We supply milling cells to pattern, mould and composite shops, and to machine builders who fit them into their own lines.
We need a floor-standing six-axis industrial arm with a milling spindle, complete with pedestal and supply lines.

1. Volume is 100 a year. Aim for a unit cost of €60,000 or less, without the control cabinet.
2. Reach is 3,100 mm from the upright turning axis to the wrist centre. Payload is 150 kg centred at the tool flange, as some users fit heavier heads than a spindle.
3. It must work all round itself, with no dead sector. The three main axes must reach 75°/s.
4. The wrist must tilt 100° each way from the forearm's line, with all supply lines fitted.
5. It must return to a taught point within ±0.2 mm.
6. The spindle must give at least 7 kW, reach 20,000 rpm, take our ISO 30 holders and allow automatic tool change. The tool flange is ISO 9409-1-160-6-M10.
7. It stands on four M20 floor anchors on a 1,144 mm square. Floors may be 5 mm out of level across the foot.
8. Total mass is at most 1,900 kg, for our two-tonne hoists.
9. Supply is 400 V three-phase and air at 6 bar. Our cabinet holds the drives, the spindle's inverter and the stop circuit. All lines must unplug at the back, near the floor.
10. It works two shifts indoors, at 5 to 40 °C, in dust and chips. Moving cables and hoses should last two years.
11. If power fails, every axis must hold its load. If a main axis is jogged past its travel, at 250 mm/s at the tool, it must stop without damage to the structure.
12. Any motor must be replaceable without taking the arm apart.

# The design

**1. Dividing 3,100 mm between the axes**

I set the shoulder 350 mm ahead of A1, the link arm at 1,250 mm and the wrist centre 1,500 mm ahead of the elbow, 55 mm below it. Stretched out, that reaches 3,101 mm. A shoulder directly over A1 would need 350 mm more arm, and the payload would ask 150 × 9.81 × 0.35 = 515 N m more of A2.

At full stretch the flange is 2.98 m from A2, so the payload alone asks 150 × 9.81 × 2.98 = 4.4 kN m there. At A3 it asks 2.5 kN m and at A5 0.34 kN m.

**2. Holding up the shoulder**

A 24 N m motor through 236:1 at 90 % gives 5.1 kN m. That leaves 0.7 kN m at A2, and the elbow's reducer and motor alone (80 kg at 1.25 m) need 1.0 kN m. A2 therefore needs help.

- A larger drive would cost more and end the sharing of parts with A1.
- A coil spring with the required force curve, 17.5 to 24 kN over 357 mm, would be deflected by 1.3 m. The pins stand only 571 mm apart with the link upright.
- A hydropneumatic cylinder fits. Its 50 mm bore and 28 mm rod leave 1,348 mm², which at 130 bar pulls 17.5 kN. With the link level it pulls about 24 kN on a 282 mm lever, or 6.8 kN m.

Drive and cylinder together hold 11.9 kN m, which leaves 7.5 kN m for the arm's own weight. Whether this is enough isn't shown: a charge set at 20 °C pulls 5 % less at 5 °C, which costs 0.35 kN m. Arm weight and charge have to be worked out for that. The eye bushes see 24,000 / (40 × 40) = 15 N/mm².

**3. Six drives from few types**

The cost aim decides this: one motor type serves A1 to A3, another serves A4 to A6, and A1 and A2 share a reducer.

| Axis | Ratio | Continuous torque | Motor speed at rated axis speed |
|---|---|---|---|
| A1, A2 | 236 | 5.1 kN m | 3,380 and 3,300 rpm |
| A3 | 236 | 4.9 kN m | 3,300 rpm |
| A4 | 189 | 1.36 kN m | 3,150 rpm |
| A5 | 181 | 1.30 kN m | 3,320 rpm |
| A6 | 121 | 0.8 kN m | 3,710 rpm |

The reducers are bought cycloidal units whose main bearings also form the joints; at A5 a ball bearing supports the other cheek. Position comes from resolvers on the motors. A resolver error of 10 arc minutes, divided by 236, moves the wrist centre by 0.04 mm at full reach, so I leave out output encoders. Lost motion in the reducers weighs more, 0.9 mm per arc minute at A1, so their order has to limit it.

**4. Keeping the wrist light**

Three 12 kg motors placed 1.3 m ahead of the elbow would take 460 N m from A3. Behind the elbow they give about 150 N m back. They drive the wrist through concentric shafts: a 40 mm tube for A4, a 30 mm tube for A6 and a 15 mm bar for A5.

The 15 mm bar spans 1.43 m between its end bearings and would whirl at about 890 rpm if left free there. Two bronze sleeves cut its free spans to about 465 mm, which raises that to about 8,400 rpm.

The forearm is aluminium and the shafts are steel. Over the 1.09 m between the outer tube's end bearings, a 30 K rise makes the arm grow 0.36 mm more. The rear bearing therefore stands 0.5 mm off its shoulder, and motor 5 slides on its key in the coupling.

**5. Little lost motion between motor and reducer**

The mitre gears and belts run 1:1, so each stage carries 22 N m at peak. On a 30.6 mm pitch radius that is 720 N of belt pull. Except on motor 5's sliding key, wrist hubs clamp on flats, keyed shafts or taper bushes, because a set screw could work loose as the load reverses.

Each belt can be tensioned, to 250 N per span. That keeps both spans tight up to 15 N m; nearer the peak, one goes slack. The peak needs 360 N, so the tension must rise, if the bearings allow it, or the drives be held to 15 N m. Motors 4 and 6 move ±3 mm on slotted slides with jack bolts. The wrist belts have rollers on locking levers. An 8 mm cast wall keeps the gears' grease off these belts.

**6. Iron below, aluminium ahead**

At 100 a year, sand casting gives closed, cored sections for the price of patterns. Welded boxes would need many fitted plates and the same machining afterwards.

- Base, column and link arm are ductile iron, for stiffness. So is the compact swing housing.
- Forearm, extension, wrist root and fork are A356. The extension's tube wall alone weighs about 10 kg, against 26 kg in iron.
- Machined faces carry 3 mm of stock, and the sculpted bodies have 1.5° of draft. Core openings in forearm and fork are closed with rubber plugs.

The 400 mm extension is a separate casting. In one 1,190 mm piece the middle shaft bearing would sit deep in a tube; here it sits within 23 mm of an open end.

I estimate 49 kN m of tilt at the base in an emergency stop. The base's floor is 24 mm thick and meets its tower in a 30 mm radius. Of the eight M24 foot bolts on 920 mm, the worst sees 4 × 49 / (8 × 0.92) = 27 kN. The worst floor anchor sees about 30 kN.

**7. Going more than once round, and still stopping**

A fixed A1 stop with its buffers would take about 40° out of the full turn. Instead, a lug pushes a trailing stop 70 mm either way along a trough in the base, which allows ±185°. A2 and A3 have lugs cast on the link arm. All three axes meet polyurethane buffers 1.5° beyond their ranges.

**8. Spindle across the flange**

In line with A6, the tool tip would stand about 0.81 m from A5. Across it, on a 164 mm spacer, the tip is 0.57 m away, so cutting forces have less leverage on A5. In return, side forces at the tip act on A6 with a lever of up to 0.32 m. The bought spindle gives 8 kW and 24,000 rpm, and weighs 28 kg.

**9. Lines that follow the arm**

A1 turns only 370°, so two cable loops rolling inside the drum replace a slip ring with 101 contacts. The tool's lines run in their own conduit. A free loop long enough for the wrist could catch on the work, so spring retractors store about 0.7 m of each hose. A second pack is left as a spare.

**Making**

- Castings: sand-cast, then milled and bored.
- Pedestal: laser-cut S235, welded, then tapped and reamed. Eight M16 studs level it.
- Brackets, stop plates, slides and levers: laser-cut. One design of A2 stop plate serves both ends, turned over.
- Wrist caps, bearing sleeve, cylinder pins and tool flange: turned. Long shafts: sawn from ground stock, with milled flats.
- Bought: motors, reducers, spindle, cylinder, bearings, gears, belts, hoses and retractors.

**Assembly and service**

1. Level the pedestal and anchor it.
2. Join column, A1 reducer, trailing stop and base, and bolt them down. Add motor 1, then the A2 reducer, its stops and motor 2.
3. Hang the link arm and pin in the cylinder.
4. Fit the forearm with its A3 reducer, then motor 3, extension, wrist root and outer shaft.
5. Build the wrist on a bench, tension its belts and insert it with its shafts. Add the rear belts and motors.
6. Add spindle, hoses and connector plate.
7. Fill oil and grease, charge the cylinder, tension the rear belts and zero the axes.

Prop the arm before removing a motor, as its brake goes with it. At A2 and A3, drain the oil first. Once the arm is propped, let the gas out of the cylinder before motor 2 comes off, as it can lift an unloaded arm off its prop. Charge it again before taking the prop away, as the brake alone may not hold the arm.

**Check against the brief**

1. Cost: not costed. Shared drives, sand castings and laser-cut plates serve it, but quotes are still needed, first for the reducers, which follow no catalogue.
2. Reach: met, 3,101 mm. Payload: to be tested, as the margins at A2 and A3 are known only once the arm is weighed. Every 100 mm of overhang adds 147 N m.
3. All-round work: met, 370°. Speed: geared for 84 to 86°/s; to be tested on the motors.
4. Tilt: missed in part. A5 has ±125°, but passes −70° only with the hose post turned aside (A6 at −90°). The hoses also allow only one turn of A4 and A6 together.
5. Repeatability: to be tested. The base's flexing, an estimated 2.3 mm at the tool, harms absolute accuracy and limits heavy cuts, so its floor must be thickened or ribbed.
6. Spindle: met, 8 kW, 24,000 rpm and an ISO 30 clamp with release piston. Its gripper must be matched to the pull studs. Flange: met; its bolt circle, centring bore and 200 mm rim are standard, and the hose collar is bored to match.
7. Anchors: the holes fit, on 1,200 − 56 = 1,144 mm; whether the floor holds 30 kN at each isn't known and has to be worked out. Levelling: met, the studs have 15 mm of travel for the 5 mm.
8. Mass: met, 1,285 + 300 + 75 = 1,660 kg of the 1,900 allowed, partly estimated.
9. Supplies: met for the cables and the air, which unplug about 190 to 290 mm above the floor. A hose union would need a spanner, so the air line ends in the plug of a quick coupling. The self-venting half is packed with the arm, for the supply hose. The two water lines, which this spindle doesn't use, end in hose unions and need couplings before use.
10. Dust: to be tested. Two shifts at 5 to 40 °C: not shown; motor heat and reducer life have to be worked out. Line life: missed at the ends of travel, where some hoses bend to about half the advised radius, so two years is doubtful.
11. Holding: to be tested; the A2 and A3 brakes must each hold up to about 21 N m, a figure that the motors' order still lacks. Stopping: to be tested. A tonne at 250 mm/s carries 31 J, against an estimated 320 J per buffer. But a drive at its peak also pushes, at A1 with 12.7 / 0.21 = 60 kN: buffers and lugs must be worked out for it, or the jogging torque limited. At full A1 speed the payload alone carries 1.9 kJ, so the controller must stop that. The wrist axes have no buffers and rely on the controller.
12. Motors: met; all six unbolt from outside.

The notches that the zero gauges feel still have to be detailed.

**Next**

The model that follows has none of these changes yet. All of them hold up its release.

1. Overrun (11): the cabinet must watch the position and speed of A1 to A3 with safety-rated limits. Whether the resolvers can serve for this has to be worked out.
2. Tilt (4): turn the hose collar 90° on the flange, so that its post stands aside at A6 = 0. The −70° limit then moves to another A6 angle, and the hose run to the spindle has to be worked out again.
3. Line life (10): lengthen the tight hoses until they keep the advised radius. Their larger loops must still clear the work.
4. Base (5): thicken or rib its floor, then work out its flexing and the total mass again.

design.py (build123d, millimetres) builds the pieces and their assembly, and ends with product, the parts list, where each made piece names the folder of its shop programs. Its other words: bodies: what moves as one, the first standing still; joins: how the copies of a body hold; joints: a tree, each at 0 in the pose drawn; stops: copies that meet at the end of a range; loops: pins that close a linkage; couples: gears, screws, belts and cables; followers: pushed along until they touch; order: each copy with the way it comes from, and how far; show: about six seconds of the product at work; stands: false if it is held, hung or bolted down; mounted: what a wall, door or bench holds; pushed: stays until it is moved on; yearly: how many are made in a year; spec: the ratings, loads, sizes and flows of such a product; drives: what moves each axis; tools: tool points with their payload; harnesses: wires and cables with their ends, holds and runs, cut to length. Part 1 of 5:

FILE: design.py
"""Six-axis arm of 150 kg payload and 3100 mm reach, on a pedestal, with a milling spindle and two hose packs.

Each link has its own frame: X forward, Y to the robot's left, Z up, the origin on the axis that moves it.
"""

import math
from bisect import bisect
from collections import namedtuple
from functools import cache, partial, wraps
from itertools import accumulate

from build123d import *


FORE, AFT, LEFT, RIGHT, UP, DOWN = (1, 0, 0), (-1, 0, 0), (0, 1, 0), (0, -1, 0), (0, 0, 1), (0, 0, -1)
CENTRE = ((0, 0),)
CUT = Mode.SUBTRACT


def plane(x, y, z, way, across=None):
    """The plane through a point that faces this way."""
    return Plane((x, y, z), x_dir=across or (LEFT if way in (FORE, AFT) else FORE), z_dir=way)


def polar(r, angle, *z):
    return (r * math.cos(math.radians(angle)), r * math.sin(math.radians(angle)), *z)


def circle_of(d, count, start=0.0):
    return tuple(polar(d / 2, start + 360 * k / count) for k in range(count))


def pair(pitch):
    return ((-pitch / 2, 0), (pitch / 2, 0))


def four(width, height):
    return tuple((i * width / 2, j * height / 2) for i in (-1, 1) for j in (-1, 1))


def radial(axis, r, angle, along, lean=0.0):
    """The plane that touches a cylinder or cone about this axis; its x runs round the axis."""
    return Plane(axis.location * Rot(0, 0, angle) * Pos(r, 0, along) * Rot(0, -lean, 0) * Plane.YZ.location)


def beside(face, x, y, z=0.0, turn=0.0):
    return Plane(face.location * Pos(x, y, z) * Rot(0, 0, turn))


def facing(ray, r, off):
    """The plane that stands off to one side of a ray's x axis, and faces it; its x runs along the ray."""
    return Plane(ray.location * Pos(r, off) * Rot(math.copysign(90, off), 0, 0))


# A set of screws: the face that they go into, where, their thread, what they clamp, their length and their standard.
Bolts = namedtuple("Bolts", "face spots size grip length kind", defaults=["ISO4762"])
PITCH = {3: 0.5, 4: 0.7, 5: 0.8, 6: 1.0, 8: 1.25, 10: 1.5, 12: 1.75, 16: 2.0, 20: 2.5, 24: 3.0}
CLEARANCE = {3: 3.4, 4: 4.5, 5: 5.5, 6: 6.6, 8: 9, 10: 11, 12: 13.5, 16: 17.5, 24: 26}
FINE = 1.5  # pitch of sockets and unions
STOCK = 3  # on machined faces of castings
SLIP = 0.06  # off a spigot or a running shaft
MILLED_SLIP = 0.14  # off a large milled spigot
HUB_PLAY = 0.04  # in a keyed bore that is not clamped, and under a bonded sleeve
TIGHT = 0.014  # of a bearing's ring on a k5 shaft and in an N7 seat; drawn on the ring
CUP_TIGHT = 0.06  # of a needle bearing's thin drawn cup
SQUEEZE = 0.3  # on the diameter of a seal or an end cover: 15 % of the 1 mm of rubber round its steel cup, which is drawn as rubber too
GRUB = 6  # length of the set screws
WASHER_T = 1.6  # ISO 7089, M6 and M8
LEAD = 0.6  # lead-in chamfers

# ---- Axes and pose
SHOULDER_X, SHOULDER_Z, LINK, FOREARM, DROP, HAND = 350, 750, 1250, 1500, 55, 230
POSE = {"A1": 17, "A2": -106, "A3": 128.3, "A4": 0, "A5": -23.5, "A6": 0}
RANGE = {"A1": (-185, 185), "A2": (-146, 0), "A3": (-119, 155), "A4": (-350, 350), "A5": (-125, 125), "A6": (-350, 350)}
SPEED = {"A1": 86, "A2": 84, "A3": 84, "A4": 100, "A5": 110, "A6": 184}
# With the hose packs on, each wrist axis keeps its range, but not in every mix: the hoses take one turn of A4 and A6 together,
# and A5 passes -70 only with the hose post turned aside. The controller is set so.
WRIST_FIRST = {"A4": {"A6": 0}, "A5": {"A6": -90}, "A6": {"A4": 0}}

# ---- Servo motors and cycloidal reducers
# The motors have IEC flanges and shafts; the reducers are built for this arm, and follow no catalogue.
# A1 to A3 run in oil; A4 to A6 and the mitre gears in the fork run in fluid grease.
Motor = namedtuple("Motor", "name sold_as kg rated peak flange body cap stack length spigot circle screw shaft shaft_length key")
MAIN_MOTOR = Motor("Main motor", "AC servo motor 400 V 5.5 kW, 24 N m at standstill, with resolver and 24 V brake", 24, 24, 60, 192, 180, 144, 160, 222, 180, 215, 12, 32, 58, 10)
WRIST_MOTOR = Motor("Wrist motor", "AC servo motor 400 V 2.6 kW, 8 N m at standstill, with resolver and 24 V brake", 12, 8, 22, 126, 120, 100, 165, 225, 110, 130, 8, 24, 50, 8)
MOTOR_FLANGE = 14
SOCKET_HEIGHT, SOCKET_PITCH = 12, 48

# Lengths run back from the output face: nose to the case, front to its flange, which is "thick" thick.
Reducer = namedtuple("Reducer", "name ratio torque kg length flange body carrier bore nose front thick case_spots case_screw out_spots out_screw pinion")
SWING_SPOTS = tuple(polar(112, side * (42 + 18.4 * k)) for side in (1, -1) for k in range(8))
POST_SPOTS = tuple(polar(64, post + step) for post in (60, 180, 300) for step in (-17, 0, 17))
MAIN_GEAR = Reducer("Main reducer", 236, 7000, 98, 154, 456, 380, 320, 55, 6, 112, 36, circle_of(418, 24, 7.5), 16, circle_of(280, 18, 10), 16, 54)
ELBOW_GEAR = Reducer("A3 reducer", 236, 4900, 56, 121, 370, 310, 260, 42, 6, 85, 30, circle_of(340, 24, 7.5), 12, circle_of(220, 16, 11.25), 16, 40)
ROLL_GEAR = Reducer("A4 reducer", 189, 1600, 19, 94, 256, 208, 176, 55, 6, 34, 30, circle_of(232, 20, 9), 10, POST_SPOTS, 12, 56)
BEND_GEAR = Reducer("A5 reducer", 181, 1600, 15, 73, 244, 204, 176, 30, 1, 27, 33, SWING_SPOTS, 10, circle_of(154, 22), 8, 28)
TWIST_GEAR = Reducer("A6 reducer", 121, 800, 8, 68, 192, 156, 130, 30, 6, 18, 22, circle_of(174, 16, 11.25), 8, circle_of(80, 12, 15), 10, 28)
PILOT = 4  # depth at which a reducer's output is centred

# ---- Pedestal
FLOOR_PLATE, FLOOR_T, WALL_H, WALL_T, TOP_T = 1200, 20, 85, 20, 25
TOP_PLATE, WALL_SQUARE = (1050, 1020), 984
PEDESTAL = FLOOR_T + WALL_H + TOP_T
LEVEL_STUDS = Bolts(Plane.XY.offset(FLOOR_T), four(1110, 460) + four(460, 1110), 16, 30, 50, "ROD")

# ---- Base
BASE_R, BASE_FLATS, TOWER_TOP, BASE_FLOOR = 490, 428, 150, 28
FOOT_R, FOOT_GROUPS = 460, (45, 135, 225, 315)
FOOT_BOLTS = Bolts(Plane.XY, tuple(polar(FOOT_R, a + b) for a in FOOT_GROUPS for b in (-8, 8)), 24, 44, 70, "ISO4017")
FOOT_PAD = 40
FOOT_FLATS = [(plane(*polar(FOOT_R + 22, a, z), UP, polar(1, a, 0)), width) for a, z, width in [(0, 30, 70), *((a, FOOT_PAD, 196) for a in FOOT_GROUPS)]]
PIN_ANGLES = (135, 315)  # a diamond pin and a round one
FOOT_PINS = tuple(polar(FOOT_R, a) for a in PIN_ANGLES)
A1_OUT = Bolts(plane(0, 0, TOWER_TOP, DOWN), MAIN_GEAR.out_spots, 16, 26, 50)
DRUM_FOOT, DRUM_TOP, DRUM_R, DRUM_LEAN, DRUM_T = 96, 278, 424, 7, 1.5
DRUM_BOLTS = [Bolts(radial(Plane.XY, DRUM_R - 11 * math.tan(math.radians(DRUM_LEAN)), a, DRUM_FOOT + 11, DRUM_LEAN), CENTRE, 6, DRUM_T, 12, "ISO7380") for a in (0, 90, 145, 215, 270)]
BOX_FACE = plane(-590, 0, 112, AFT)  # connector box
BOX_SIZE = (340, 200)
BOX_BOLTS = Bolts(BOX_FACE, four(322, 182) + ((0, -91), (0, 91)), 6, 5, 16)
MOTOR_SOCKET = (-85, 45)  # on the plate, x runs to the left and y down
MOTOR_SOCKET_BOLTS = Bolts(plane(*MOTOR_SOCKET, BOX_BOLTS.grip, UP), four(103, 32), 4, 5, 10)  # heavy-duty housing, size 16 B
BOX_SOCKETS = {"data": (20, (30, -50)), "power": (20, (45, 10)), "signal": (20, (85, 10)), "bus": (16, (125, 10)), "air": (16, (45, 55)), "water": (16, (85, 55)), "return": (16, (125, 55))}
BOARD, BOARD_AT = (140, 90), (-72, -32)
BOARD_BOLTS = Bolts(Plane.XY, four(BOARD[0] - 10, BOARD[1] - 10), 3, 1.6, 6)
DATA_PLUG, DATA_PINS = (-54, -34), ["+24V", "GND", "A", "B"]
RESOLVER_PLUGS = [(x, y) for y in (36, 22) for x in (-52, -9, 34)]
EARTH_BOLT = Bolts(plane(0, 60, 0, DOWN), CENTRE, 5, 1, 6)

# ---- Column
DISC_R, DISC_TOP, SKIRT, COLUMN_WALL = 415, 320, DRUM_TOP + 4, 16
DISC_UNDER = TOWER_TOP + MAIN_GEAR.front + MAIN_GEAR.thick
SHOULDER_Y, MOTOR_PLATE, MOTOR_OPENING = 58, 30, 335
SHOULDER_ROWS = [(58, 232, 0, 318), (115, 238, 0.02, 308), (175, 236, 0.07, 284), (230, 225, 0.11, 246)]  # y, radius, slant, toe
SHOULDER_FACET, CURL = (282, 175, 0.14, 180), -58  # the rim of the window, and the angle to which the barrel curls under
A1_CASE = Bolts(plane(0, 0, DISC_UNDER, DOWN), MAIN_GEAR.case_spots, 16, MAIN_GEAR.thick, 60)
A2_CASE = A1_CASE._replace(face=plane(SHOULDER_X, SHOULDER_Y, SHOULDER_Z, RIGHT))
A1_MOTOR = Bolts(plane(0, 0, DISC_UNDER + MOTOR_PLATE, UP, RIGHT), circle_of(MAIN_MOTOR.circle, 4, 45), 12, MOTOR_FLANGE, 30)
A2_MOTOR = A1_MOTOR._replace(face=plane(SHOULDER_X, SHOULDER_Y + MOTOR_PLATE, SHOULDER_Z, LEFT, DOWN))
TAIL_WALL = plane(20, 325, 0, polar(1, 98, 0), polar(1, 188, 0))
FLANK = plane(20, 329, 0, polar(1, 82, 0), polar(1, 172, 0))
LIFT_RIBS = ((FLANK, -85), (TAIL_WALL, 55))
LIFT_PADS = [beside(wall, x, z, 6) for wall, x in LIFT_RIBS for z in (478, 630)]
TRACK_Z, TRACK_H, TRACK_T, TRACK_GROOVES, TRACK_ARC, TRACK_SEAM = 273, 60, 18, (-20, -8.5, 3, 14.5), 179.8, 75
TRACK_BOLTS = [Bolts(radial(Plane.XY, DISC_R, a, 24), CENTRE, 4, TRACK_T, 25, "ISO7380") for a in (10, 63, 117, 170)]
BAND_ANGLES, BAND_W, BAND_T = (-24, 108), 70, 2
BAND_BOLTS = [Bolts(radial(Plane.XY, MAIN_GEAR.flange / 2, a, -MAIN_GEAR.front - 18), CENTRE, 5, BAND_T, 10, "ISO7380") for a in (90, 105)]

# ---- Counterbalance
BALANCER_Y, BALANCER_PIVOT, BALANCER_EYE, EYE_W, PIN_D, PIN_SEAT = -216, (-520, 700), (-300, -10), 46, 40, 40
PIVOT_FACE = plane(BALANCER_PIVOT[0], BALANCER_Y + EYE_W / 2 + 0.2, BALANCER_PIVOT[1], RIGHT)
EYE_FACE = plane(BALANCER_EYE[0], BALANCER_Y + EYE_W / 2 + 0.2, BALANCER_EYE[1], RIGHT)
PIN_HEAD = (EYE_W + 0.4, EYE_W + 10)
EYE_BUSH, BUSH_W = 44, 40  # ISO 3547; 24 kN press on it with 15 N/mm2

# ---- Link arm: rows of height, half width, outer side and inner side
LINK_PARTING, LINK_WALL, LINK_EDGES = -235, 12, (26, 18)  # radii of the outer and the inner edges
LINK_ROWS = [
    (-90, 172, -296, -84), (-20, 198, -306, -82), (70, 203, -329, -84), (160, 203, -345, -102), (240, 199, -356, -122), (330, 193, -363, -134),
    (500, 180, -364, -145), (700, 166, -355, -153), (900, 154, -340, -156), (1080, 152, -318, -157), (1250, 170, -284, -158)]
LINK_STEP = [(-340, 12), (-296, -17), (-164, -68, 24), (-150, -130), (-340, -130)]  # y and z of the step from the beam's foot down to the hub
LINK_CAP_BOLTS = Bolts(plane(0, -298, LINK, RIGHT), circle_of(286, 4, 45), 6, 2, 12, "ISO7380")
ELBOW_Y = -125
ELBOW_FACE = plane(0, ELBOW_Y - ELBOW_GEAR.thick - 14, LINK, LEFT)
A2_OUT = A1_OUT._replace(face=plane(0, SHOULDER_Y - MAIN_GEAR.front - MAIN_GEAR.thick, 0, RIGHT))
A3_OUT = Bolts(plane(0, ELBOW_Y - ELBOW_GEAR.front - ELBOW_GEAR.thick, LINK, RIGHT), ELBOW_GEAR.out_spots, 16, 26, 50)

# ---- Forearm: rows of length, right, left, bottom, top, fullness, parting
ARM_BACK, ARM_FRONT, EXTENSION, ARM_WALL = -300, 490, 400, 14
ARM_ROWS = [(x, -w, w, low, high, n, -DROP) for x, w, low, high, n in [
    (ARM_BACK - STOCK, 116, -312, 202, 5), (-200, 120, -312, 202, 5), (-70, 120, -250, 178, 4), (60, 121, -226, 150, 3.2),
    (200, 140, -210, 104, 2.4), (330, 138, -196, 86, 2.1), (ARM_FRONT - 10, 124, -179, 69, 2)]]
ARM_AXIS = plane(0, 0, -DROP, FORE)
CORE_FACE, CORE_HOLE = radial(ARM_AXIS, 110, 10, 340), (104, 70, 34)
A3_CASE = Bolts(plane(0, ELBOW_Y, 0, RIGHT), ELBOW_GEAR.case_spots, 12, ELBOW_GEAR.thick, 55)
A3_MOTOR = A1_MOTOR._replace(face=plane(0, 157, 0, LEFT, DOWN), length=35)
REAR_BELT, WRIST_BELT = 184, 264  # centre distances
# Motors 4 and 6 stand on slotted slides; a jack bolt in the pad of motor 5 pushes each outward to tension its belt
SLIDE_D, SLIDE_T, MOTOR_PAD, BELT_TAKE_UP = 188, 10, 136, 3  # the take-up goes each way
SLIDE_BOLTS = {axis: Bolts(plane(ARM_BACK, 0, side * REAR_BELT - DROP, AFT), four(148, 48), 8, SLIDE_T + WASHER_T, 30) for axis, side in (("A4", 1), ("A6", -1))}
A5_MOTOR = Bolts(plane(ARM_BACK - 30, 0, -DROP, AFT), circle_of(WRIST_MOTOR.circle, 4, 45), 8, MOTOR_FLANGE, 30)
A4_MOTOR, A6_MOTOR = (A5_MOTOR._replace(face=slide.face.offset(SLIDE_T), length=22) for slide in SLIDE_BOLTS.values())
JACK_HEAD = 5
JACK_BOLTS = {
    axis: Bolts(plane(ARM_BACK - SLIDE_T - MOTOR_FLANGE / 2, 0, way[2] * MOTOR_PAD / 2 - DROP, way), CENTRE, 8, REAR_BELT - (WRIST_MOTOR.flange + MOTOR_PAD) / 2 - JACK_HEAD, 65, "ISO4017")
    for axis, way in (("A4", UP), ("A6", DOWN))}
REAR_BEARING, MIDDLE_BEARING = plane(-196, 0, -DROP, AFT), plane(0, 0, 17, DOWN)  # in the forearm and the extension
ELBOW_SEAL, ROLL_SEAL = (45, 62, 8), (30, 40, 7)  # shaft, outside, width
ELBOW_SEAL_FLOOR = A3_CASE.face.offset(-8 - ELBOW_SEAL[2])
TUBE_R, RING_R, ARM_SPIGOT, ROOT_SPIGOT = 120, 148, 200, 220
EXTENSION_BOLTS = Bolts(Plane.XY, circle_of(268, 20, 9), 12, 24, 45)
ROOT_START, FORK_BACK = ARM_FRONT + EXTENSION, -376
ROOT_LENGTH = FOREARM + FORK_BACK - ROLL_GEAR.front - ROLL_GEAR.thick - ROOT_START
ROOT_BOLTS = Bolts(Plane.XY, circle_of(170, 12, 15), 12, 22, 45)
A4_CASE = Bolts(Plane.XY.offset(ROOT_LENGTH), ROLL_GEAR.case_spots, 10, ROLL_GEAR.thick, 45)

# ---- End stops: a little beyond each end of its range, each main axis meets a buffer
OVERRUN, BUFFER, BUFFER_H = 1.5, (60, 30), 32
BUFFER_BOLTS = Bolts(Plane.XY, pair(36), 6, 8, 20)
# A1 goes more than once round: a lug under its reducer pushes a trailing stop along a trough behind the tower, to either end
A1_LUG_X, A1_LUG_W, A1_LUG_FOOT, A1_LUG_H, FINGER_W = (191, 231), 90, 60, 108, 28
A1_LUG_BOLTS = A1_CASE._replace(spots=(A1_CASE.spots[0], A1_CASE.spots[-1]), grip=A1_CASE.grip + A1_LUG_FOOT, length=A1_CASE.length + A1_LUG_FOOT)
TRAILER, LEDGE_W, LEDGE_H, TRAILER_PLAY = (60, 64, 66), 25, 32, 2  # it lies in a trough that is left as cast, and the keeper holds it down by its ledge
TRAILER_TRAVEL = round(TRAILER[0] / 2 + Vector(A1_LUG_X[1], FINGER_W / 2).rotate(Axis.Z, RANGE["A1"][1] + OVERRUN - 180).Y)
TRAILER_ENDS = [plane(side * TRAILER[0] / 2, 0, LEDGE_H / 2, (side, 0, 0)) for side in (1, -1)]
SHELF_UNDER, SHELF_TOP = 100, 150
SHELF = [(-100, 156), (-274, 156, 12), (-300, 124, 12), (-300, -124, 12), (-274, -156, 12), (-100, -156)]
TROUGH = plane(-229, 0, SHELF_TOP - LEDGE_H - TRAILER_PLAY, UP, LEFT)
TROUGH_LENGTH, TROUGH_W = TRAILER[0] + 2 * (TRAILER_TRAVEL + BUFFER_H), TRAILER[1] + 2 * TRAILER_PLAY
KEEPER = (220, 60, 20)
KEEPER_BOLTS = Bolts(plane(-269, 0, SHELF_TOP, UP, LEFT), tuple((x, 11) for x in (-90, -30, 30, 90)), 12, KEEPER[2], 45)
# A2 and A3 each have a lug cast on the link arm: its angle, the radius of its middle, its width, and the y of its root and its tip
Lug = namedtuple("Lug", "angle r width root tip")
A2_LUG, A3_LUG = Lug(234.5, 262, 60, -78, 27), Lug(237, 240, 50, -190, ELBOW_Y)
A2_LUG_TIP = plane(0, A2_LUG.tip, 0, LEFT, (polar(1, A2_LUG.angle)[0], 0, polar(1, A2_LUG.angle)[1]))
# The buffers of A2 stand on two plates under screws of its reducer, and those of A3 on a pad of the forearm; the rays are where the lugs meet them
A2_STOP_T, A2_STOP_RING, A2_STOP_HEEL = 20, (191, 227), 34
UPPER_STOP_SPOTS, LOWER_STOP_SPOTS = A2_CASE.spots[6:10], A2_CASE.spots[19:23]
A2_STOP_BOLTS = A2_CASE._replace(spots=UPPER_STOP_SPOTS + LOWER_STOP_SPOTS, grip=A2_CASE.grip + A2_STOP_T, length=A2_CASE.length + A2_STOP_T)
A2_RAYS = [A2_LUG.angle - 90 - end - side * OVERRUN for end, side in zip(RANGE["A2"], (-1, 1))]
A2_BUFFER = facing(Plane.XY, A2_LUG.r, A2_LUG.width / 2 + BUFFER_H)
A3_BUFFERS = [
    facing(beside(A3_CASE.face, 0, 0, BUFFER[1] / 2 - 2, A3_LUG.angle - 90 + end + side * OVERRUN), A3_LUG.r, side * (A3_LUG.width / 2 + BUFFER_H))
    for end, side in zip(RANGE["A3"], (-1, 1))]
A3_PAD = [beside(face, x, 0, z).origin for face, way in zip(A3_BUFFERS, (1, -1)) for x, z in ((-36, 0), (36, 0), (36, -20))[::way]]
A3_PAD_Y = A3_BUFFERS[0].origin.Y - BUFFER[1] / 2

# ---- Wrist
FORK_ROWS = [(x, right, left, -h, h, n, 0) for x, right, left, h, n in [
    (FORK_BACK - PILOT - STOCK, -104, 104, 104, 2), (-350, -104, 106, 103, 2), (-298, -148, 122, 102, 2.7), (-240, -153, 141, 101, 3.6),
    (-175, -156, 152, 101, 4.5), (-80, -155, 157, 101, 6), (0, -154, 160, 101, 7)]]
CHEEK_R, CHEEK_Y, CHEEK_BACK, SLOT, CROTCH = 104, 115, -160, (-98, 101), -195
A4_OUT = Bolts(plane(FORK_BACK, 0, 0, AFT), POST_SPOTS, ROLL_GEAR.out_screw, 81, 100)
A5_OUT = Bolts(plane(0, CHEEK_Y, 0, LEFT), BEND_GEAR.out_spots, 8, 40, 55)
SWING_Y = CHEEK_Y - BEND_GEAR.front - BEND_GEAR.thick
A5_CASE = Bolts(plane(0, SWING_Y, 0, LEFT), SWING_SPOTS, 10, BEND_GEAR.thick, 50)
COVER_BOLTS = Bolts(plane(0, -SWING_Y, 0, RIGHT), SWING_SPOTS, 10, 18, 35)
SIDE_CAP_BOLTS = Bolts(A5_OUT.face.offset(A5_OUT.grip), four(64, 80), 6, 9, 20, "ISO10642")
SLEEVE_BOLTS = Bolts(plane(0, -95, 0, RIGHT), circle_of(100, 4), 6, 10, 20, "ISO10642")
BELT_CAP_Y, NECK_CAP_Y, NECK_CAP_D, COVER_T = 153, 152, 85, 8
BELT_CAP_BOLTS = Bolts(SLEEVE_BOLTS.face.offset(SLEEVE_BOLTS.grip), four(48, 78), 6, 52, 60)
FLANGE_R, FLANGE_T = 100, 30
A6_OUT = Bolts(plane(-FLANGE_T, 0, 0, FORE), TWIST_GEAR.out_spots, 10, 12, 25)
A6_CASE = Bolts(plane(HAND - FLANGE_T - TWIST_GEAR.front - TWIST_GEAR.thick, 0, 0, FORE), TWIST_GEAR.case_spots, 8, TWIST_GEAR.thick, 35)
TOOL_BOLTS = Bolts(Plane.XY, circle_of(160, 6), 10, 14, 30)  # ISO 9409-1-160-6-M10
TOOL_PIN, TOOL_CENTRING = (polar(80, 30),), 100

# ---- Wrist drive train; lengths run from the apex of each bevel pair
INNER, MIDDLE, OUTER = 15, 30, 40  # the concentric shafts of A5, A6 and A4
ACROSS_FLATS = {INNER: 13, MIDDLE: 27, OUTER: 37}  # under the clamping hubs
MIDDLE_BORE, OUTER_BORE, NEEDLE, THRUST = 19.4, 32.4, (15, 21, 16), 1.95
# Free, the A5 and A6 shafts would whirl below their top speeds; sleeves steady them in the tubes round them.
STEADIES = {INNER: (19, 20, (225, 710)), MIDDLE: (32, 30, (485,))}  # outside, length, places
Bevel = namedtuple("Bevel", "module teeth width bore front back hub")
SMALL_BEVEL, LARGE_BEVEL = Bevel(2, 18, 7, INNER, 15, 30, 35), Bevel(2.5, 30, 12, MIDDLE, 33, 52, 50)
BELT_PITCH, BELT_W, BELT_T, PULLEY_TEETH, PULLEY_W, PULLEY_FLANGE, MOTOR_HUB, OUTER_HUB = 8, 12, 2.2, 24, 16, 1.5, 48, 8
PULLEY_R = BELT_PITCH * PULLEY_TEETH / math.tau - 0.7
CROSS_BEARING, INNER_PULLEY, OUTER_PULLEY, HAND_BEARING, CARRIER_BEARING = 66, 106, 124, 58, -26
APEX = FOREARM - WRIST_BELT
A4_SHAFT, A5_SHAFT, A6_SHAFT = (-237, 1041), (-278, APEX - SMALL_BEVEL.front), (-255, APEX - LARGE_BEVEL.front)
BEARINGS = {"3006": (30, 55, 19, 160), "6006": (30, 55, 13, 120), "6008": (40, 68, 15, 190), "6916": (80, 110, 16, 380)}  # bore, outside, width, grams
CIRCLIPS = {55: (58, 2, 5), 68: (71, 2.5, 6.1)}  # DIN 472: groove, thickness, breadth
DISTANCES = {"Short distance ring": HAND_BEARING - LARGE_BEVEL.back, "Long distance ring": -FORK_BACK - WRIST_BELT - LARGE_BEVEL.back - CARRIER_BEARING - BEARINGS["3006"][2]}
ROLL_INPUT = A4_SHAFT[1] - FOREARM - FORK_BACK

# ---- Hubs of the wrist drive train: all are drawn as they grip, without play, on h6 shafts; their screws are of grade 12.9
SLIT, RACE_T = 0.8, 1  # where a slit hub or the end of a tube takes the gears' thrust, a washer is the bearing's race
# A clamping hub has a jaw from "root" to "end", which a screw at "offset" from the axis draws on to a flat of the shaft, or opposite its key
Jaw = namedtuple("Jaw", "outside root end offset screw")
JAWS = {
    "Small mitre gear": Jaw(SMALL_BEVEL.hub, 21, SMALL_BEVEL.back - RACE_T, 12, 4),
    "Large mitre gear": Jaw(LARGE_BEVEL.hub, 42, LARGE_BEVEL.back, 20, 4),
    f"Pulley bore {OUTER}": Jaw(62, 0, -OUTER_HUB, 26, 4),
    f"Pulley bore {WRIST_MOTOR.shaft}": Jaw(52, 20 - MOTOR_HUB, -MOTOR_HUB, 18.5, 6),
    "A4 reducer pinion": Jaw(68, ROLL_INPUT - 22, ROLL_INPUT - 40, 27, 6),
    "Coupling": Jaw(44, A5_SHAFT[0], A6_SHAFT[0] - 2 - RACE_T, 13.5, 6),
}
JAW_SCREWS = {4: (8, 16), 6: (10, 20)}  # grip, length
# The other pulleys have no room for a jaw: four screws draw a slit cone in between pulley and shaft. The cone has its size at the floor of the pulley's recess
Bush = namedtuple("Bush", "cone flange floor land circle screw")
BUSHES = {INNER: Bush(19, 36, 11, 1.5, 28, 4), MIDDLE: Bush(34, 47, 9, 0, 41, 3)}
BUSH_TAPER, BUSH_DRAW, BUSH_GRIP = 0.1, 1, 0.01  # the gap under its flange, and how far it closes into the shaft's size

# ---- Tensioners of the wrist belts
# Each is a lever on two posts, in the gap between the belts; a ball bearing at its end runs on the belt's back, and a screw in a slot locks it.
# All four belts are set to 250 N in each span.
TUBE_END = INNER_PULLEY + PULLEY_W
LEVER_Y, LEVER_T, LEVER_PIVOT, LEVER_ANGLE = (TUBE_END + OUTER_PULLEY) / 2, 4, (14, 53), 194
LEVER_LOCK, LEVER_ARM, LEVER_SWING = 54, 91, 4.5  # from the pivot; the slot's travel each way
LEVER_OUTLINE = [  # the notch clears a screw of the belt cap
    (-9, -9, 8), (36, -26, 40), (LEVER_ARM + 19, -18, 17), (LEVER_ARM + 19, 18, 17), (68, 18, 10), (60, 13, 10),
    (45, 13, 3), (45, -3.5, 4), (35, -3.5, 4), (35, 9, 3), (-9, 9, 8)]
LEVER_DRIVE, DRIVE_AT = 9.7, (20, -3)  # square for a 3/8 inch wrench, which pulls the belt tight
LOCK_AT, ROLLER_AT = (tuple(Vector(LEVER_PIVOT) + Vector(polar(r, LEVER_ANGLE)))[:2] for r in (LEVER_LOCK, LEVER_ARM))
LEVER_POST = LEVER_Y - LEVER_T / 2 + BELT_CAP_BOLTS.face.origin.Y
LEVER_BOLTS = Bolts(BELT_CAP_BOLTS.face, tuple((x, side * y) for side in (1, -1) for x, y in (LEVER_PIVOT, LOCK_AT)), 6, LEVER_POST + LEVER_T + WASHER_T, 30)
ROLLER_BORE, ROLLER_D, ROLLER_W, _ = BEARINGS["6006"]
ROLLER_SHIM, ROLLER_HEAD = 0.5, 37
ROLLER_BOLTS = Bolts(plane(0, 0, 0, DOWN), pair(16), 4, LEVER_T, 12, "ISO10642")
BELTS = {"Rear belt": (REAR_BELT, None, 70), "Wrist belt": (WRIST_BELT, (WRIST_BELT + ROLLER_AT[0], ROLLER_AT[1]), 91)}  # centres, roller, teeth

# ---- Spindle and its mount, in the flange's frame
SPINDLE_X, SPINDLE_W, SPACER_R, TOOL_TIP = 235, 142, 90, -322
SPACER = SPINDLE_X - SPINDLE_W / 2
SPINDLE_BOLTS = Bolts(plane(SPACER, 0, 0, AFT), circle_of(66, 8, 22.5), 10, 30, 45)
NOSE_BOLTS = Bolts(plane(0, 0, -150, DOWN), circle_of(122, 4, 45), 6, 15, 25)
COLLAR_R, COLLAR_W, COLLAR_X, COLLAR_GAP = 121, 20, -20, 2
COLLAR_BOLTS = Bolts(plane(0, COLLAR_GAP, 0, RIGHT), pair(256), 8, 2 * COLLAR_GAP + 16, 35)
POST_D, POST_FOOT, POST_TOP, HOLDER_Z = 30, 150, 415, 246
BLOCK_BOLTS = Bolts(Plane.XY.offset(-1), four(46, 28), 6, 24, 35)
BLOCK_W, BLOCK_H, BLOCK_BACK, HOLDER_BACK, HOLDER_H = 64, 54, 100, 38, 78
HOLDER_BOLTS = [Bolts(plane(side * BLOCK_W / 2, 0, -HOLDER_BACK, (side, 0, 0), UP), ((-52, -16), (-52, 16)), 6, 8, 20) for side in (1, -1)]
BALLS = {  # each stands swivelled in its holder
    name: Pos(COLLAR_X - HOLDER_BACK, side * (BLOCK_W / 2 + HOLDER_H), HOLDER_Z) * Rot(0, *swivel) * Plane.YZ.location
    for name, side, swivel in (("left holder", 1, (-3, -9)), ("right holder", -1, (9, -15)))}

# ---- Hose packs and the fittings beside the elbow, in the forearm's frame
HOSE_D, CONDUIT_D, BUNDLE_D = 69, 43, 34
RETRACTOR = Pos(400, 59, 302) * Rot(0, 0, 3.5) * Rot(0, 4.5, 0)
RETRACTOR_H, RETRACTOR_W, OUTLET_X, RETRACTOR_R, RETRACTOR_SLAB = 138, 320, -300, 60, 52
SHELL_WALL = 11
RETRACTOR_BEND = -700  # the loop stores the 0.7 m of hose that a turn of the wrist winds up
RETRACTOR_WALL, OUTLET_GRIP = OUTLET_X - 80, (-38, -14)
LOWER_HOSE = [(600, 92, 205), (780, 130, 125), (950, 156, 78), (1130, 160, 76), (1320, 146, 127)]
UPPER_HOSE = [(620, 45, 365), (820, 22, 300), (1015, -6, 246), (1250, -42, 210)]
CONDUIT_TAIL = [(12, -70, 140), (30, -134, 46), (34, -134, -50)]  # in the flange's frame
WEAR_RINGS = [  # middle and axis
    ((885, 151, 68), (1, 0.11, -0.23)), ((1119, 162, 59), (1, -0.01, 0.15)), ((1320, 148, 120), (1, -0.12, 0.44)),
    ((1028, 11, 232), (1, -0.16, -0.22)), ((1183, -17, 207), (1, -0.20, -0.10))]
TRAY_T, TRAY_POST = 8, 70
RETRACTOR_FEET = ((-310, 20), (-520, 72), (-690, -10), (-720, 85))
RETRACTOR_BOLTS = Bolts(Plane.XY.offset(-RETRACTOR_H / 2), RETRACTOR_FEET, 8, 8, 16)  # from inside the lower shell
STACK_BOLTS = RETRACTOR_BOLTS._replace(face=Plane.XY.offset(RETRACTOR_H / 2))
TRAY_BOLTS = Bolts(Plane(RETRACTOR * Pos(0, 0, -RETRACTOR_H / 2 - TRAY_T - TRAY_POST)), ((-215, -30), (-215, 36), (-660, -60), (-660, 56)), 10, TRAY_T + TRAY_POST, 100)
PLATE_X, PLATE_T = 230, 5
PLATE_BOLTS = Bolts(plane(PLATE_X - 45, 152, -DROP, LEFT, UP), pair(70), 10, PLATE_T, 25)
PLATE_FACE = plane(PLATE_X, 0, 0, FORE)
PLATE_OUTLINE = [(162, -110), (162, -160, 10), (108, -196, 10), (108, -272, 40), (262, -280, 20), (310, -170, 60), (322, -50), (352, 10, 10), (225, 160, 10), (162, 110, 10), (162, 0)]
PLATE_WINDOW = (158, -226)
FITTING_SPOTS = ((272, -168), (260, -218), (238, -260))
MODULE_BOLTS = Bolts(beside(PLATE_FACE, 268, 66, turn=-48), pair(150), 5, 50, 55)
STRAP_BOLTS = Bolts(plane(330, 30, 92, UP, LEFT), pair(36), 8, 8, 25)
STRAP_CLAMPS = (-165, -77)

# ---- Hose clamps: bore, outside, width and height of the axis; each stands on a face whose x runs along the hose
Clamp = namedtuple("Clamp", "name bore outside width height")
HOSE_CLAMP, TALL_CLAMP = Clamp("Hose clamp", HOSE_D, 126, 36, 66), Clamp("Tall hose clamp", HOSE_D, 126, 36, 120)
SLIM_CLAMP, CONDUIT_CLAMP = Clamp("Slim hose clamp", HOSE_D, 84, 30, 56), Clamp("Conduit clamp", CONDUIT_D, 70, 30, 42)
MOTOR_CLAMP, TOOL_CLAMP = Clamp("Motor bundle clamp", 38, 54, 30, 32), Clamp("Tool bundle clamp", 36, 54, 30, 32)
STANDOFF_CLAMP = Clamp("Stand-off hose clamp", HOSE_D, 84, 30, 120)
CLAMP_BOLTS = Bolts(Plane.XY, pair(60), 8, 7, 20)
BASE_CLAMPS = {
    name: (clamp, plane(*polar(335, a, BASE_FLOOR), UP, polar(1, a + 100 * way, 0)))
    for name, clamp, a, way in (("motor foot", MOTOR_CLAMP, 142, -1), ("tool foot", TOOL_CLAMP, 218, 1))}
COLUMN_CLAMPS = {
    "motor head": (MOTOR_CLAMP, plane(*polar(285, 180, DISC_UNDER - 4), DOWN, polar(1, 270, 0))),
    "tool head": (TOOL_CLAMP, plane(*polar(345, 212, DISC_UNDER - 4), DOWN, polar(1, 122, 0))),
    "tail": (HOSE_CLAMP, plane(-236, 225, 430, AFT)),
    "side": (TALL_CLAMP, Plane(beside(TAIL_WALL, 70, 405, 6, 180).location)),
    "front": (HOSE_CLAMP, plane(*polar(385, -15, DISC_TOP + 8), UP, polar(1, -105, 0))),
}
# The block under the shoulder clamps the motor conduit, and leans to start its bow; its outline is reckoned from the conduit's axis
DECK_BLOCK = Plane(Pos(82, -246, 421) * Rot(0, 0, -30) * Rot(0, -20, 0) * Plane.YZ.location)
DECK_BORE, DECK_T, DECK_FOOT, DECK_CAP = 47.5, 25, -80, (46, 32)
DECK_EAR = (208, 236, 18)
HUB_CLAMP = Clamp("Stand-off conduit clamp", 48, 70, 30, 170)
DECK_BOLTS = [Bolts(plane(0, DECK_FOOT, 0, LEFT), ((x, 0),), 8, grip, length) for x, grip, length in ((35, DECK_CAP[1] - DECK_FOOT, 130), (223, DECK_EAR[2], 35))]
DECK_CAP_BOLT = Bolts(plane(0, 0, 0, LEFT), ((-35, 0),), 8, DECK_CAP[1], 50)
LINK_CLAMPS = {
    "hub": (HUB_CLAMP, plane(-10, -122, 80, RIGHT, (-0.45, 0, 1))),
    "link foot": (STANDOFF_CLAMP, plane(-54, -382, 204, (0.5, -1, 0), (0.6, 0.3, 1))),
    "link head": (SLIM_CLAMP, plane(98, -378, 378, RIGHT, (0.43, 0, 1))),  # this low, the hose above it can follow all of A3
}
ON_THE_STRAP = ("elbow", "hose end")
ARM_CLAMPS = {name: (HOSE_CLAMP, beside(STRAP_BOLTS.face, x, 0, STRAP_BOLTS.grip)) for name, x in zip(ON_THE_STRAP, STRAP_CLAMPS)}
ARM_CLAMPS["rear"] = (CONDUIT_CLAMP, plane(-190, 121, 70, LEFT, (-0.8, 0, -0.6)))

# ---- Zero gauges and oil plugs
# The notch that each gauge feels on the next link is left out
GAUGE_BOLTS = Bolts(Plane.XY, pair(36), 5, 8, 16)
GAUGES = {
    "A1": plane(*polar(380, -45, DISC_TOP + 4), UP, polar(1, 45, 0)),
    "A2": radial(A2_CASE.face, 242, 118, -36),
    "A3": radial(A3_CASE.face, 190, 65, -22),
    "A4": radial(Plane.XY, 126, -30, ROOT_LENGTH - 32),
    "A5": radial(Plane.XY, BEND_GEAR.body / 2 + 2, 0, -13.5),
    "A6": radial(Plane.XY, TWIST_GEAR.flange / 2 + 5, 180, -TWIST_GEAR.front - TWIST_GEAR.thick / 2),
}
FORK_PLUG = plane(-168, 141, -20, LEFT, UP)
FORK_VENT = plane(-209, 98, -20, polar(-1, 30, 0), UP)  # from the gear room to the plug
FORK_RECESS, RECESS_SIZE = plane(-246, 10, 91, UP, LEFT), (92, 56, 27)
CROTCH_FACE, CROTCH_HOLE = plane(CROTCH - 14, 0, 53, FORE), 64  # the core's print leaves this hole
SWING_PLUG = plane(-113, 0, 0, AFT)
ROOT_PLUG = radial(Plane.XY, 123, -90, ROOT_LENGTH - 60)
COLUMN_PLUGS = [beside(A1_MOTOR.face, 150, 0), *(beside(A2_MOTOR.face, *spot) for spot in pair(270))]
ARM_PLUG = radial(A3_CASE.face, 193, 90, -11.5)
LINK_EARTH = Bolts(plane(90, -366, 498, RIGHT), CENTRE, 6, 1, 10)

# ---- Frames of the links, as the robot stands
F0 = Pos(0, 0, PEDESTAL) * Rot(0, 0, -90)
F1 = F0 * Rot(0, 0, POSE["A1"])
F2 = F1 * Pos(SHOULDER_X, 0, SHOULDER_Z) * Rot(0, POSE["A2"] + 90, 0)
F3 = F2 * Pos(0, 0, LINK) * Rot(0, POSE["A3"] - 90, 0)
F4 = F3 * Pos(FOREARM, 0, -DROP)
F5 = F4 * Rot(0, POSE["A5"], 0)
F6 = F5 * Pos(HAND, 0, 0)


def point(frame, *xyz):
    return list((frame * Pos(*xyz)).position) if xyz else list(frame.position)


def direction(frame, way=UP):
    return list(((frame * Pos(*way)).position - frame.position).normalized())


# ================================================================ Features

Pocket = namedtuple("Pocket", "floor width length radius height fit")
Spigot = namedtuple("Spigot", "floor d outside height fit")
Groove = namedtuple("Groove", "floor bore d width")
Drilling = namedtuple("Drilling", "at along d depth tap thread ream sink")
machined = []


def piece(make):
    """Builds a piece once, and keeps the list of its pockets and holes with it for the machines."""

    @cache
    @wraps(make)
    def built(*sizes):
        machined.clear()
        part = make(*sizes)
        part.machined = list(machined)
        return part

    return built


def rounding(before, at, after, radius):
    """Three points of the arc that rounds a corner."""
    a, b = ((p - at).normalized() for p in (before, after))
    half = math.acos(a.dot(b)) / 2
    leg, rise = radius / math.tan(half), radius / math.sin(half) - radius
    return [at + a * leg, at + (a + b).normalized() * rise, at + b * leg]


def through(turns):
    """The wire through these corners and arcs, up to the start of the last."""
    edges = []
    for turn, following in zip(turns, turns[1:]):
        if len(turn) == 3:
            edges.append(Edge.make_three_point_arc(*turn))
        if (turn[-1] - following[0]).length > 1e-6:
            edges.append(Edge.make_line(turn[-1], following[0]))
    return Wire(edges)


def outline(corners):
    """The face inside these corners: (x, y), or (x, y, radius) where it is rounded."""
    at = [Vector(*corner[:2]) for corner in corners]
    turns = [rounding(at[k - 1], at[k], at[(k + 1) % len(at)], corner[2]) if len(corner) == 3 else [at[k]] for k, corner in enumerate(corners)]
    return Face(through(turns + turns[:1]))


def span(x0, x1, y0, y1, radius=0):
    return [(x, y, radius) if radius else (x, y) for x, y in ((x0, y0), (x1, y0), (x1, y1), (x0, y1))]


def oblong(width, length, radius=0):
    return span(-width / 2, width / 2, -length / 2, length / 2, radius)


def octagon(width, corner):
    a, b = width / 2, width / 2 - corner
    return [(a, -b), (a, b), (b, a), (-b, a), (-a, b), (-a, -b), (-b, -a), (b, -a)]


def pad(face, corners, z0, z1, mode=Mode.ADD):
    extrude(face.offset(z0) * outline(corners), z1 - z0, dir=face.z_dir, mode=mode)


def revolved(profile, face=Plane.XY, mode=Mode.ADD, arc=360):
    """Revolves a profile of (radius, height) about the normal of a face."""
    revolve(face * (Plane.XZ * outline(profile)), Axis(face.origin, face.z_dir), arc, mode=mode)


def boss(face, d, z0, z1, spots=CENTRE, mode=Mode.ADD):
    with Locations(*[beside(face, x, y, (z0 + z1) / 2) for x, y in spots]):
        Cylinder(d / 2, z1 - z0, mode=mode)


def slots(face, spots, width, travel, depth):
    """Cut slots, in which a screw has this travel each way along y."""
    with BuildSketch(face) as cut:
        with Locations(*spots):
            SlotCenterToCenter(2 * travel, width, rotation=90)
    extrude(cut.sketch, depth, mode=CUT)


def pocket(floor, width, length, radius, height):
    """A milled pocket or flat, from its floor up."""
    machined.append(Pocket(floor, width, length, radius, height, False))
    pad(floor, oblong(width, length, radius), 0, height, CUT)


def seat(floor, d, height=2 * STOCK, fit=False):
    """A milled round face or bore, from its floor up; one that fits has a lead-in at its mouth."""
    machined.append(Pocket(floor, d, d, d / 2, height, fit))
    mouth = [(d / 2, height - LEAD), (d / 2 + LEAD, height)] if fit else [(d / 2, height)]
    revolved([(0, 0), (d / 2, 0), *mouth, (0, height)], floor, CUT)


def circlip_groove(floor, bore):
    d, width = CIRCLIPS[bore][0], CIRCLIPS[bore][1] + 0.15
    machined.append(Groove(floor, bore, d, width))
    boss(floor, d, 0, width, mode=CUT)


def bearing_seat(floor, number, height):
    """A seat with a shoulder under the bearing and a circlip over it."""
    _, outside, width, _ = BEARINGS[number]
    seat(floor, outside, height, fit=True)
    circlip_groove(floor.offset(width), outside)


def spot_faces(bolts, d):
    machined.extend(Pocket(beside(bolts.face, x, y, bolts.grip), d, d, d / 2, STOCK + 1, False) for x, y in bolts.spots)
    boss(bolts.face, d, bolts.grip, bolts.grip + STOCK + 1, bolts.spots, CUT)


def spigot(floor, d, outside, height, fit=True):
    """Mills a face down round a spigot that stays standing."""
    machined.append(Spigot(floor, d, outside, height, fit))
    revolved(span(d / 2, outside / 2, 0, height), floor, CUT)


def holes(face, spots, d, depth, tap=0, thread=0, ream=False, sink=0):
    """Drilled holes that end in the drill's point; a thread is drawn at its major diameter."""
    r = d / 2
    mouth = [(tap / 2, 0.5), (tap / 2, -thread), (r, -thread)] if tap else [(sink / 2, 0.5), (sink / 2, 0), (r, r - sink / 2)] if sink else [(r, 0.5)]
    drill = Solid.revolve(Plane.XZ * outline([(0, 0.5), *mouth, (r, -depth), (0, -depth - 0.3 * d)]), 360, Axis.Z)
    places = [beside(face, x, y) for x, y in spots]
    machined.extend(Drilling(at.origin, -at.z_dir, d, depth, tap, thread, ream, sink) for at in places)
    add([at * drill for at in places], mode=CUT)


def tapped(bolts, face=None, through=0):
    thread = max(bolts.length - bolts.grip, through) + 2 * PITCH[bolts.size]
    holes(face or bolts.face, bolts.spots, round(bolts.size - PITCH[bolts.size], 1), thread + 3 * PITCH[bolts.size], bolts.size, thread)


def cleared(bolts, face=None, depth=None):
    """Clearance holes from the face under the heads."""
    sink = 2.24 * bolts.size if bolts.kind == "ISO10642" else 0
    holes((face or bolts.face).offset(bolts.grip), bolts.spots, CLEARANCE[bolts.size], (depth or bolts.grip) + 1, sink=sink)


def clamp_pads(clamps, depth):
    for _, foot in clamps:
        pad(foot, oblong(88, 40, 12), -depth, 0)


def gauge_seat(face):
    pocket(face, 70, 30, 11, 8)
    tapped(GAUGE_BOLTS, face)


def plug_hole(face, depth):
    holes(face, CENTRE, 10.2, depth, 12, 14)

def section(x, y0, y1, z0, z1, n, mid, slope):
    """The outline across X at x: y0 to y1 wide at height mid, z0 to z1 high, n full; both halves lean in by slope."""
    y, half, edges = (y0 + y1) / 2, (y1 - y0) / 2, []
    for high in (z1 - mid, z0 - mid):
        lean = slope * abs(high)
        turns = [k * math.pi / 400 for k in range(401)]
        rise = [abs(math.sin(t)) ** (2 / n) if 0 < k < 400 else 0 for k, t in enumerate(turns)]
        fine = [Vector(x, y + (half - lean * r) * math.copysign(abs(math.cos(t)) ** (2 / n), math.cos(t)), mid + high * r) for t, r in zip(turns, rise)]
        run = [0, *accumulate((b - a).length for a, b in zip(fine, fine[1:]))]
        spots = [(bisect(run, s := run[-1] * k / 16) - 1, s) for k in range(1, 16)]
        points = [fine[0], *(fine[i] + (fine[i + 1] - fine[i]) * ((s - run[i]) / (run[i + 1] - run[i])) for i, s in spots), fine[-1]]
        ways = [Vector(0, -lean, way * high).normalized() * (run[-1] / 16) for way in (1, -1)]
        edges.append(Edge.make_spline(points, ways, parameters=list(range(17)), scale=False))
    return Wire(edges)


def even(rows, count):
    """Rows at even steps, on curves that pass through the given ones and never overshoot them."""
    steps = [b[0] - a[0] for a, b in zip(rows, rows[1:])]
    rates = [[(v - u) / h for u, v in zip(a, b)] for a, b, h in zip(rows, rows[1:], steps)]
    slopes = [rates[0], *([2 * p * q / (p + q) if p * q > 0 else 0 for p, q in zip(a, b)] for a, b in zip(rates, rates[1:])), rates[-1]]
    out = []
    for i in range(count):
        s, k = i * sum(steps) / (count - 1), 0
        while k < len(steps) - 1 and s > steps[k]:
            s, k = s - steps[k], k + 1
        t, h = s / steps[k], steps[k]
        out.append([(1 + 2 * t) * (1 - t) ** 2 * a + t * (1 - t) ** 2 * h * p + t * t * (3 - 2 * t) * b + t * t * (t - 1) * h * q for a, b, p, q in zip(rows[k], rows[k + 1], slopes[k], slopes[k + 1])])
    return out


def sculpted(rows, wall=0, ends=None, count=16):
    """Lofts a body along X through rows; with a wall, the room inside it, between these ends."""
    rows = [(r[0], r[1] + wall, r[2] - wall, r[3] + wall, r[4] - wall, *r[5:]) for r in rows]
    if ends:
        rows = [(ends[0], *rows[0][1:]), *rows[1:-1], (ends[1], *rows[-1][1:])]
    add(Solid.make_loft([section(*r, math.tan(math.radians(1.5))) for r in even(rows, count)]))


# ================================================================ Castings: each is its outside less its cored room, then machined


@cache
def base_outside():
    lip = DRUM_R - 22 * math.tan(math.radians(DRUM_LEAN))
    with BuildPart() as base:
        pad(Plane.XY, SHELF, SHELF_UNDER, SHELF_TOP)
        boss(Plane.XY, 360, SHELF_UNDER, SHELF_TOP, mode=CUT)
        pad(KEEPER_BOLTS.face, oblong(*KEEPER[:2]), 0, STOCK)
        pad(TROUGH, oblong(TROUGH_LENGTH, TROUGH_W, 3), 0, 50, CUT)
        revolved([
            (178, 4, 4), (400, 4, 4), (406, -STOCK), (BASE_R, -STOCK), (BASE_R - 1, 32, 8), (447, 50, 14), (DRUM_R + 3, DRUM_FOOT - 1), (DRUM_R, DRUM_FOOT - 1), (lip - 0.1, DRUM_FOOT + 22),
            (404, DRUM_FOOT + 22, 4), (400, BASE_FLOOR, 30), (204, BASE_FLOOR, 30), (186, TOWER_TOP + PILOT + STOCK, 3), (100, TOWER_TOP + PILOT + STOCK),
            (98, TOWER_TOP - A1_OUT.grip - STOCK), (168, TOWER_TOP - A1_OUT.grip - STOCK, 6)])
        for side in (1, -1):
            pad(Plane.YZ, [(side * (BASE_FLATS + 3), -10), (side * 520, -10), (side * 520, 100), (side * BASE_FLATS, 100)], -300, 300, CUT)
        pad(BOX_FACE, oblong(*BOX_SIZE, 14), -160, 0)
        for floor, width in FOOT_FLATS:
            pad(floor, oblong(102, width + 2, 33), STOCK, 70, CUT)
    return base.part


@cache
def base_room():
    with BuildPart() as room:
        pad(BOX_FACE, oblong(BOX_SIZE[0] - 36, BOX_SIZE[1] - 36, 14), -148, 40)
        pad(BOX_FACE, span(-140, 140, 22, 82, 14), -225, -100)  # cable way under the drum
    return room.part


@piece
def make_base():
    with BuildPart() as base:
        add(base_outside())
        add(base_room(), mode=CUT)
        seat(plane(0, 0, 0, DOWN), 2 * BASE_R + 20)
        spot_faces(A1_OUT, 30)
        seat(Plane.XY.offset(TOWER_TOP + PILOT), 400)
        seat(Plane.XY.offset(TOWER_TOP), MAIN_GEAR.carrier, PILOT, fit=True)
        for floor, width in FOOT_FLATS:
            pocket(floor, 100, width, 33, STOCK + 1)
        pocket(KEEPER_BOLTS.face, KEEPER[0] + 10, KEEPER[1] + 10, 11, STOCK + 1)
        cleared(A1_OUT)
        holes(Plane.XY.offset(FOOT_PAD), FOOT_BOLTS.spots, CLEARANCE[24], FOOT_PAD + 1)
        holes(Plane.XY.offset(FOOT_PAD), [polar(FOOT_R, a) for a in FOOT_GROUPS], 20, FOOT_PAD + 2, ream=True)
        holes(Plane.XY.offset(30), [(FOOT_R, 0)], 18, 31)
        for bolts in (BOX_BOLTS, KEEPER_BOLTS, *DRUM_BOLTS):
            tapped(bolts)
        for _, foot in BASE_CLAMPS.values():
            tapped(CLAMP_BOLTS, foot)
    return base.part


def shoulder_section(y, r, slant, toe, wall, floor):
    """The column's side view at y: the barrel round A2, which curls under into a hollow neck and runs out into the tail."""
    r -= wall
    chin, crown, nape = (Vector(SHOULDER_X, SHOULDER_Z) + Vector(*polar(r, a)) for a in (CURL, 50, 140))
    back, top = -230 + wall, 640 + (r + wall - 184) * 0.5 - wall + 25

    def at(x, z):
        return Vector(x, y - slant * (x - SHOULDER_X), z)

    dip, throat = nape + Vector(*polar(190, 230)), chin + Vector(*polar(chin.X - toe + wall, CURL - 90))
    corners = [at(back, top), at(back, floor), at(toe - wall, floor)]
    return Wire([
        Edge.make_three_point_arc(*(at(p.X, p.Y) for p in (chin, crown, nape))),
        Edge.make_bezier(at(nape.X, nape.Y), at(dip.X, dip.Y), corners[0]),
        *(Edge.make_line(a, b) for a, b in zip(corners, corners[1:])),
        Edge.make_bezier(corners[-1], at(throat.X, throat.Y), at(chin.X, chin.Y))])


def shoulder(rows, facet, wall, floor):
    """The crowned barrel, and the straight facet that leads from its crease to the window."""
    barrel = Solid.make_loft([shoulder_section(*row, wall, floor) for row in rows])
    cone = Solid.make_loft([shoulder_section(*row, wall, floor) for row in (rows[-1], facet)], ruled=True)
    crease = Face(shoulder_section(*rows[-1], wall, floor)).center()
    add(Solid(Shell([face for face in barrel.faces() + cone.faces() if (face.center() - crease).length > 1])))


@cache
def column_outside():
    x, z = BALANCER_PIVOT
    with BuildPart() as column:
        shoulder(SHOULDER_ROWS, SHOULDER_FACET, 0, DISC_TOP - 8)
        pad(TAIL_WALL, span(-60, 400, 200, 900), 0, 120, CUT)
        revolved([
            (0, DISC_UNDER - STOCK), (236, DISC_UNDER - STOCK), (244, DISC_UNDER + 2), (400, DISC_UNDER + 2, 5), (401, SKIRT - STOCK), (DISC_R, SKIRT - STOCK), (DISC_R, DISC_TOP, 6),
            (246, DISC_TOP, 8), (232, DISC_TOP + 20, 6), (188, DISC_TOP + 20, 6), (176, DISC_TOP + 2, 6), (0, DISC_TOP + 2)])
        boss(A2_CASE.face, 460, -8, STOCK)
        pad(A1_MOTOR.face, octagon(196, 12), -10, STOCK)
        boss(COLUMN_PLUGS[0], 36, -10, STOCK)
        # Rear wall, cross beam and the rib that carries the counterbalance
        pad(Plane.XZ, [(-229, 312), (-213, 312), (-213, 660), (-304, 645, 10), (-304, 520), (-288, 520), (-288, 628, 8), (-229, 638, 8)], -270, 130)
        pad(Plane.XZ, [(-222, 518), (-222, 662), (-306, 647, 10), (-306, 518, 10)], -284, -266)
        pad(Plane.XZ, [(-150, 312), (-205, 664, 30), (x, z + 38), (x - 16, z - 34), (-330, 470, 200), (-310, 312)], 106, 146)
        boss(PIVOT_FACE, 82, -80, STOCK)
        pad(Plane.XY, span(x - 20, x + 24, -180, -120, 8), z + 25, z + 43)  # seat of a riser
        pad(Plane.XY, span(40, 130, -392, -335, 10), DISC_TOP - 5, DISC_TOP + 56)  # lug for an A1 limiter, which is not fitted
        revolved([(0, 225), (56, 225), (42, 248, 4), (0, 248)], plane(SHOULDER_X - 20, 128, SHOULDER_Z, UP))
        for face in LIFT_PADS:
            boss(face, 40, -14, 0)
        for wall, x in LIFT_RIBS:
            pad(wall, span(x - 15, x + 15, 380 if wall is FLANK else 440, 630), -8, 4)
        clamp_pads(COLUMN_CLAMPS.values(), 14)
        for bolts in DECK_BOLTS:
            boss(Plane(DECK_BLOCK.location * bolts.face.location), 30, -26, 0, bolts.spots)
        pad(GAUGES["A1"], oblong(56, 24, 8), -10, STOCK)
        pad(GAUGES["A2"], oblong(56, 24, 8), -14, 0)
    return column.part


@cache
def column_room():
    rows = [(SHOULDER_Y + COLUMN_WALL, 234, 0, 315), (120, 238, 0.02, 306), (172, 236, 0.07, 284), (223, 226, 0.11, 248)]
    with BuildPart() as room:
        shoulder(rows, (265, 186, 0.14, 192), COLUMN_WALL, DISC_TOP + 3)
        revolved([(172, DISC_TOP), (248, DISC_TOP), (230, DISC_TOP + 22, 6), (190, DISC_TOP + 22, 6)], mode=CUT)
        pad(TAIL_WALL, span(-60, 400, 200, 900), -COLUMN_WALL, 120, CUT)
        revolved([(0, -30), (250, -30), (250, 16), (188, 16, 6), (176, -4, 6), (153, -4), (147, STOCK), (0, STOCK)], A2_MOTOR.face, CUT)
        pad(A1_MOTOR.face, octagon(196, 12), -10, STOCK, CUT)
        boss(A2_MOTOR.face, MOTOR_OPENING, 110, 250)
        pad(Plane.XY, span(-196, 106, 20, 135, 20), DISC_TOP + 24, 900)  # bay of motor 1
        pad(A1_MOTOR.face, oblong(216, 216, 30), STOCK, 30)
        for motor in (A1_MOTOR, A2_MOTOR):
            boss(motor.face, MAIN_MOTOR.spigot - 4 * STOCK, -45, 10)
        for r, angle, length in ((290, 232, 150), (338, 174, 190)):  # cable ways through the disc
            pad(plane(*polar(r, angle, DISC_UNDER), UP, polar(1, angle, 0)), oblong(72, length, 35), -2, 30)
    return room.part


def pin_seat(face):
    seat(face, 120)
    seat(face.offset(-PIN_SEAT), PIN_D, PIN_SEAT, fit=True)
    tapped(pin_bolt(face))


def pin_bolt(face):
    return Bolts(face.offset(-PIN_SEAT), CENTRE, 16, PIN_SEAT + PIN_HEAD[1], 120)


@piece
def make_column():
    with BuildPart() as column:
        add(column_outside())
        add(column_room(), mode=CUT)
        seat(plane(0, 0, SKIRT, DOWN), 2 * DISC_R + 6)
        pocket(A1_MOTOR.face, 208, 208, 32, STOCK + 1)
        seat(A2_MOTOR.face, 300)
        for case, motor in ((A1_CASE, A1_MOTOR), (A2_CASE, A2_MOTOR)):
            seat(case.face, 490)
            seat(case.face.offset(-8), MAIN_GEAR.body, 8, fit=True)
            seat(case.face.offset(-MOTOR_PLATE - STOCK - 1), MAIN_MOTOR.spigot, MOTOR_PLATE + STOCK - 7, fit=True)
            tapped(case)
            tapped(motor)
        pin_seat(PIVOT_FACE)
        seat(COLUMN_PLUGS[0], 40)
        for face in COLUMN_PLUGS:
            plug_hole(face, 24)
        for face in LIFT_PADS:
            holes(face, CENTRE, 17.5, 38, 20, 32)
        for _, foot in COLUMN_CLAMPS.values():
            tapped(CLAMP_BOLTS, foot)
        for bolts in DECK_BOLTS:
            tapped(bolts, Plane(DECK_BLOCK.location * bolts.face.location))
        for half in (0, 180):
            for bolts in TRACK_BOLTS:
                tapped(bolts, Plane(Pos(0, 0, TRACK_Z) * Rot(0, 0, TRACK_SEAM + half) * bolts.face.location))
        gauge_seat(GAUGES["A1"])
        tapped(GAUGE_BOLTS, GAUGES["A2"])
    return column.part


def beam(rows, wall=0):
    """The link arm's box section, with flat sides and rounded edges; with a wall, the room inside it."""
    outer, inner = (max(r - wall, 8) for r in LINK_EDGES)
    sections = [
        Pos(0, 0, z) * outline([(wall - w, out + wall, outer), (w - wall, out + wall, outer), (w - wall, inn - wall, inner), (wall - w, inn - wall, inner)]).outer_wire()
        for z, w, out, inn in even(rows, 24)]
    add(Solid.make_loft(sections))
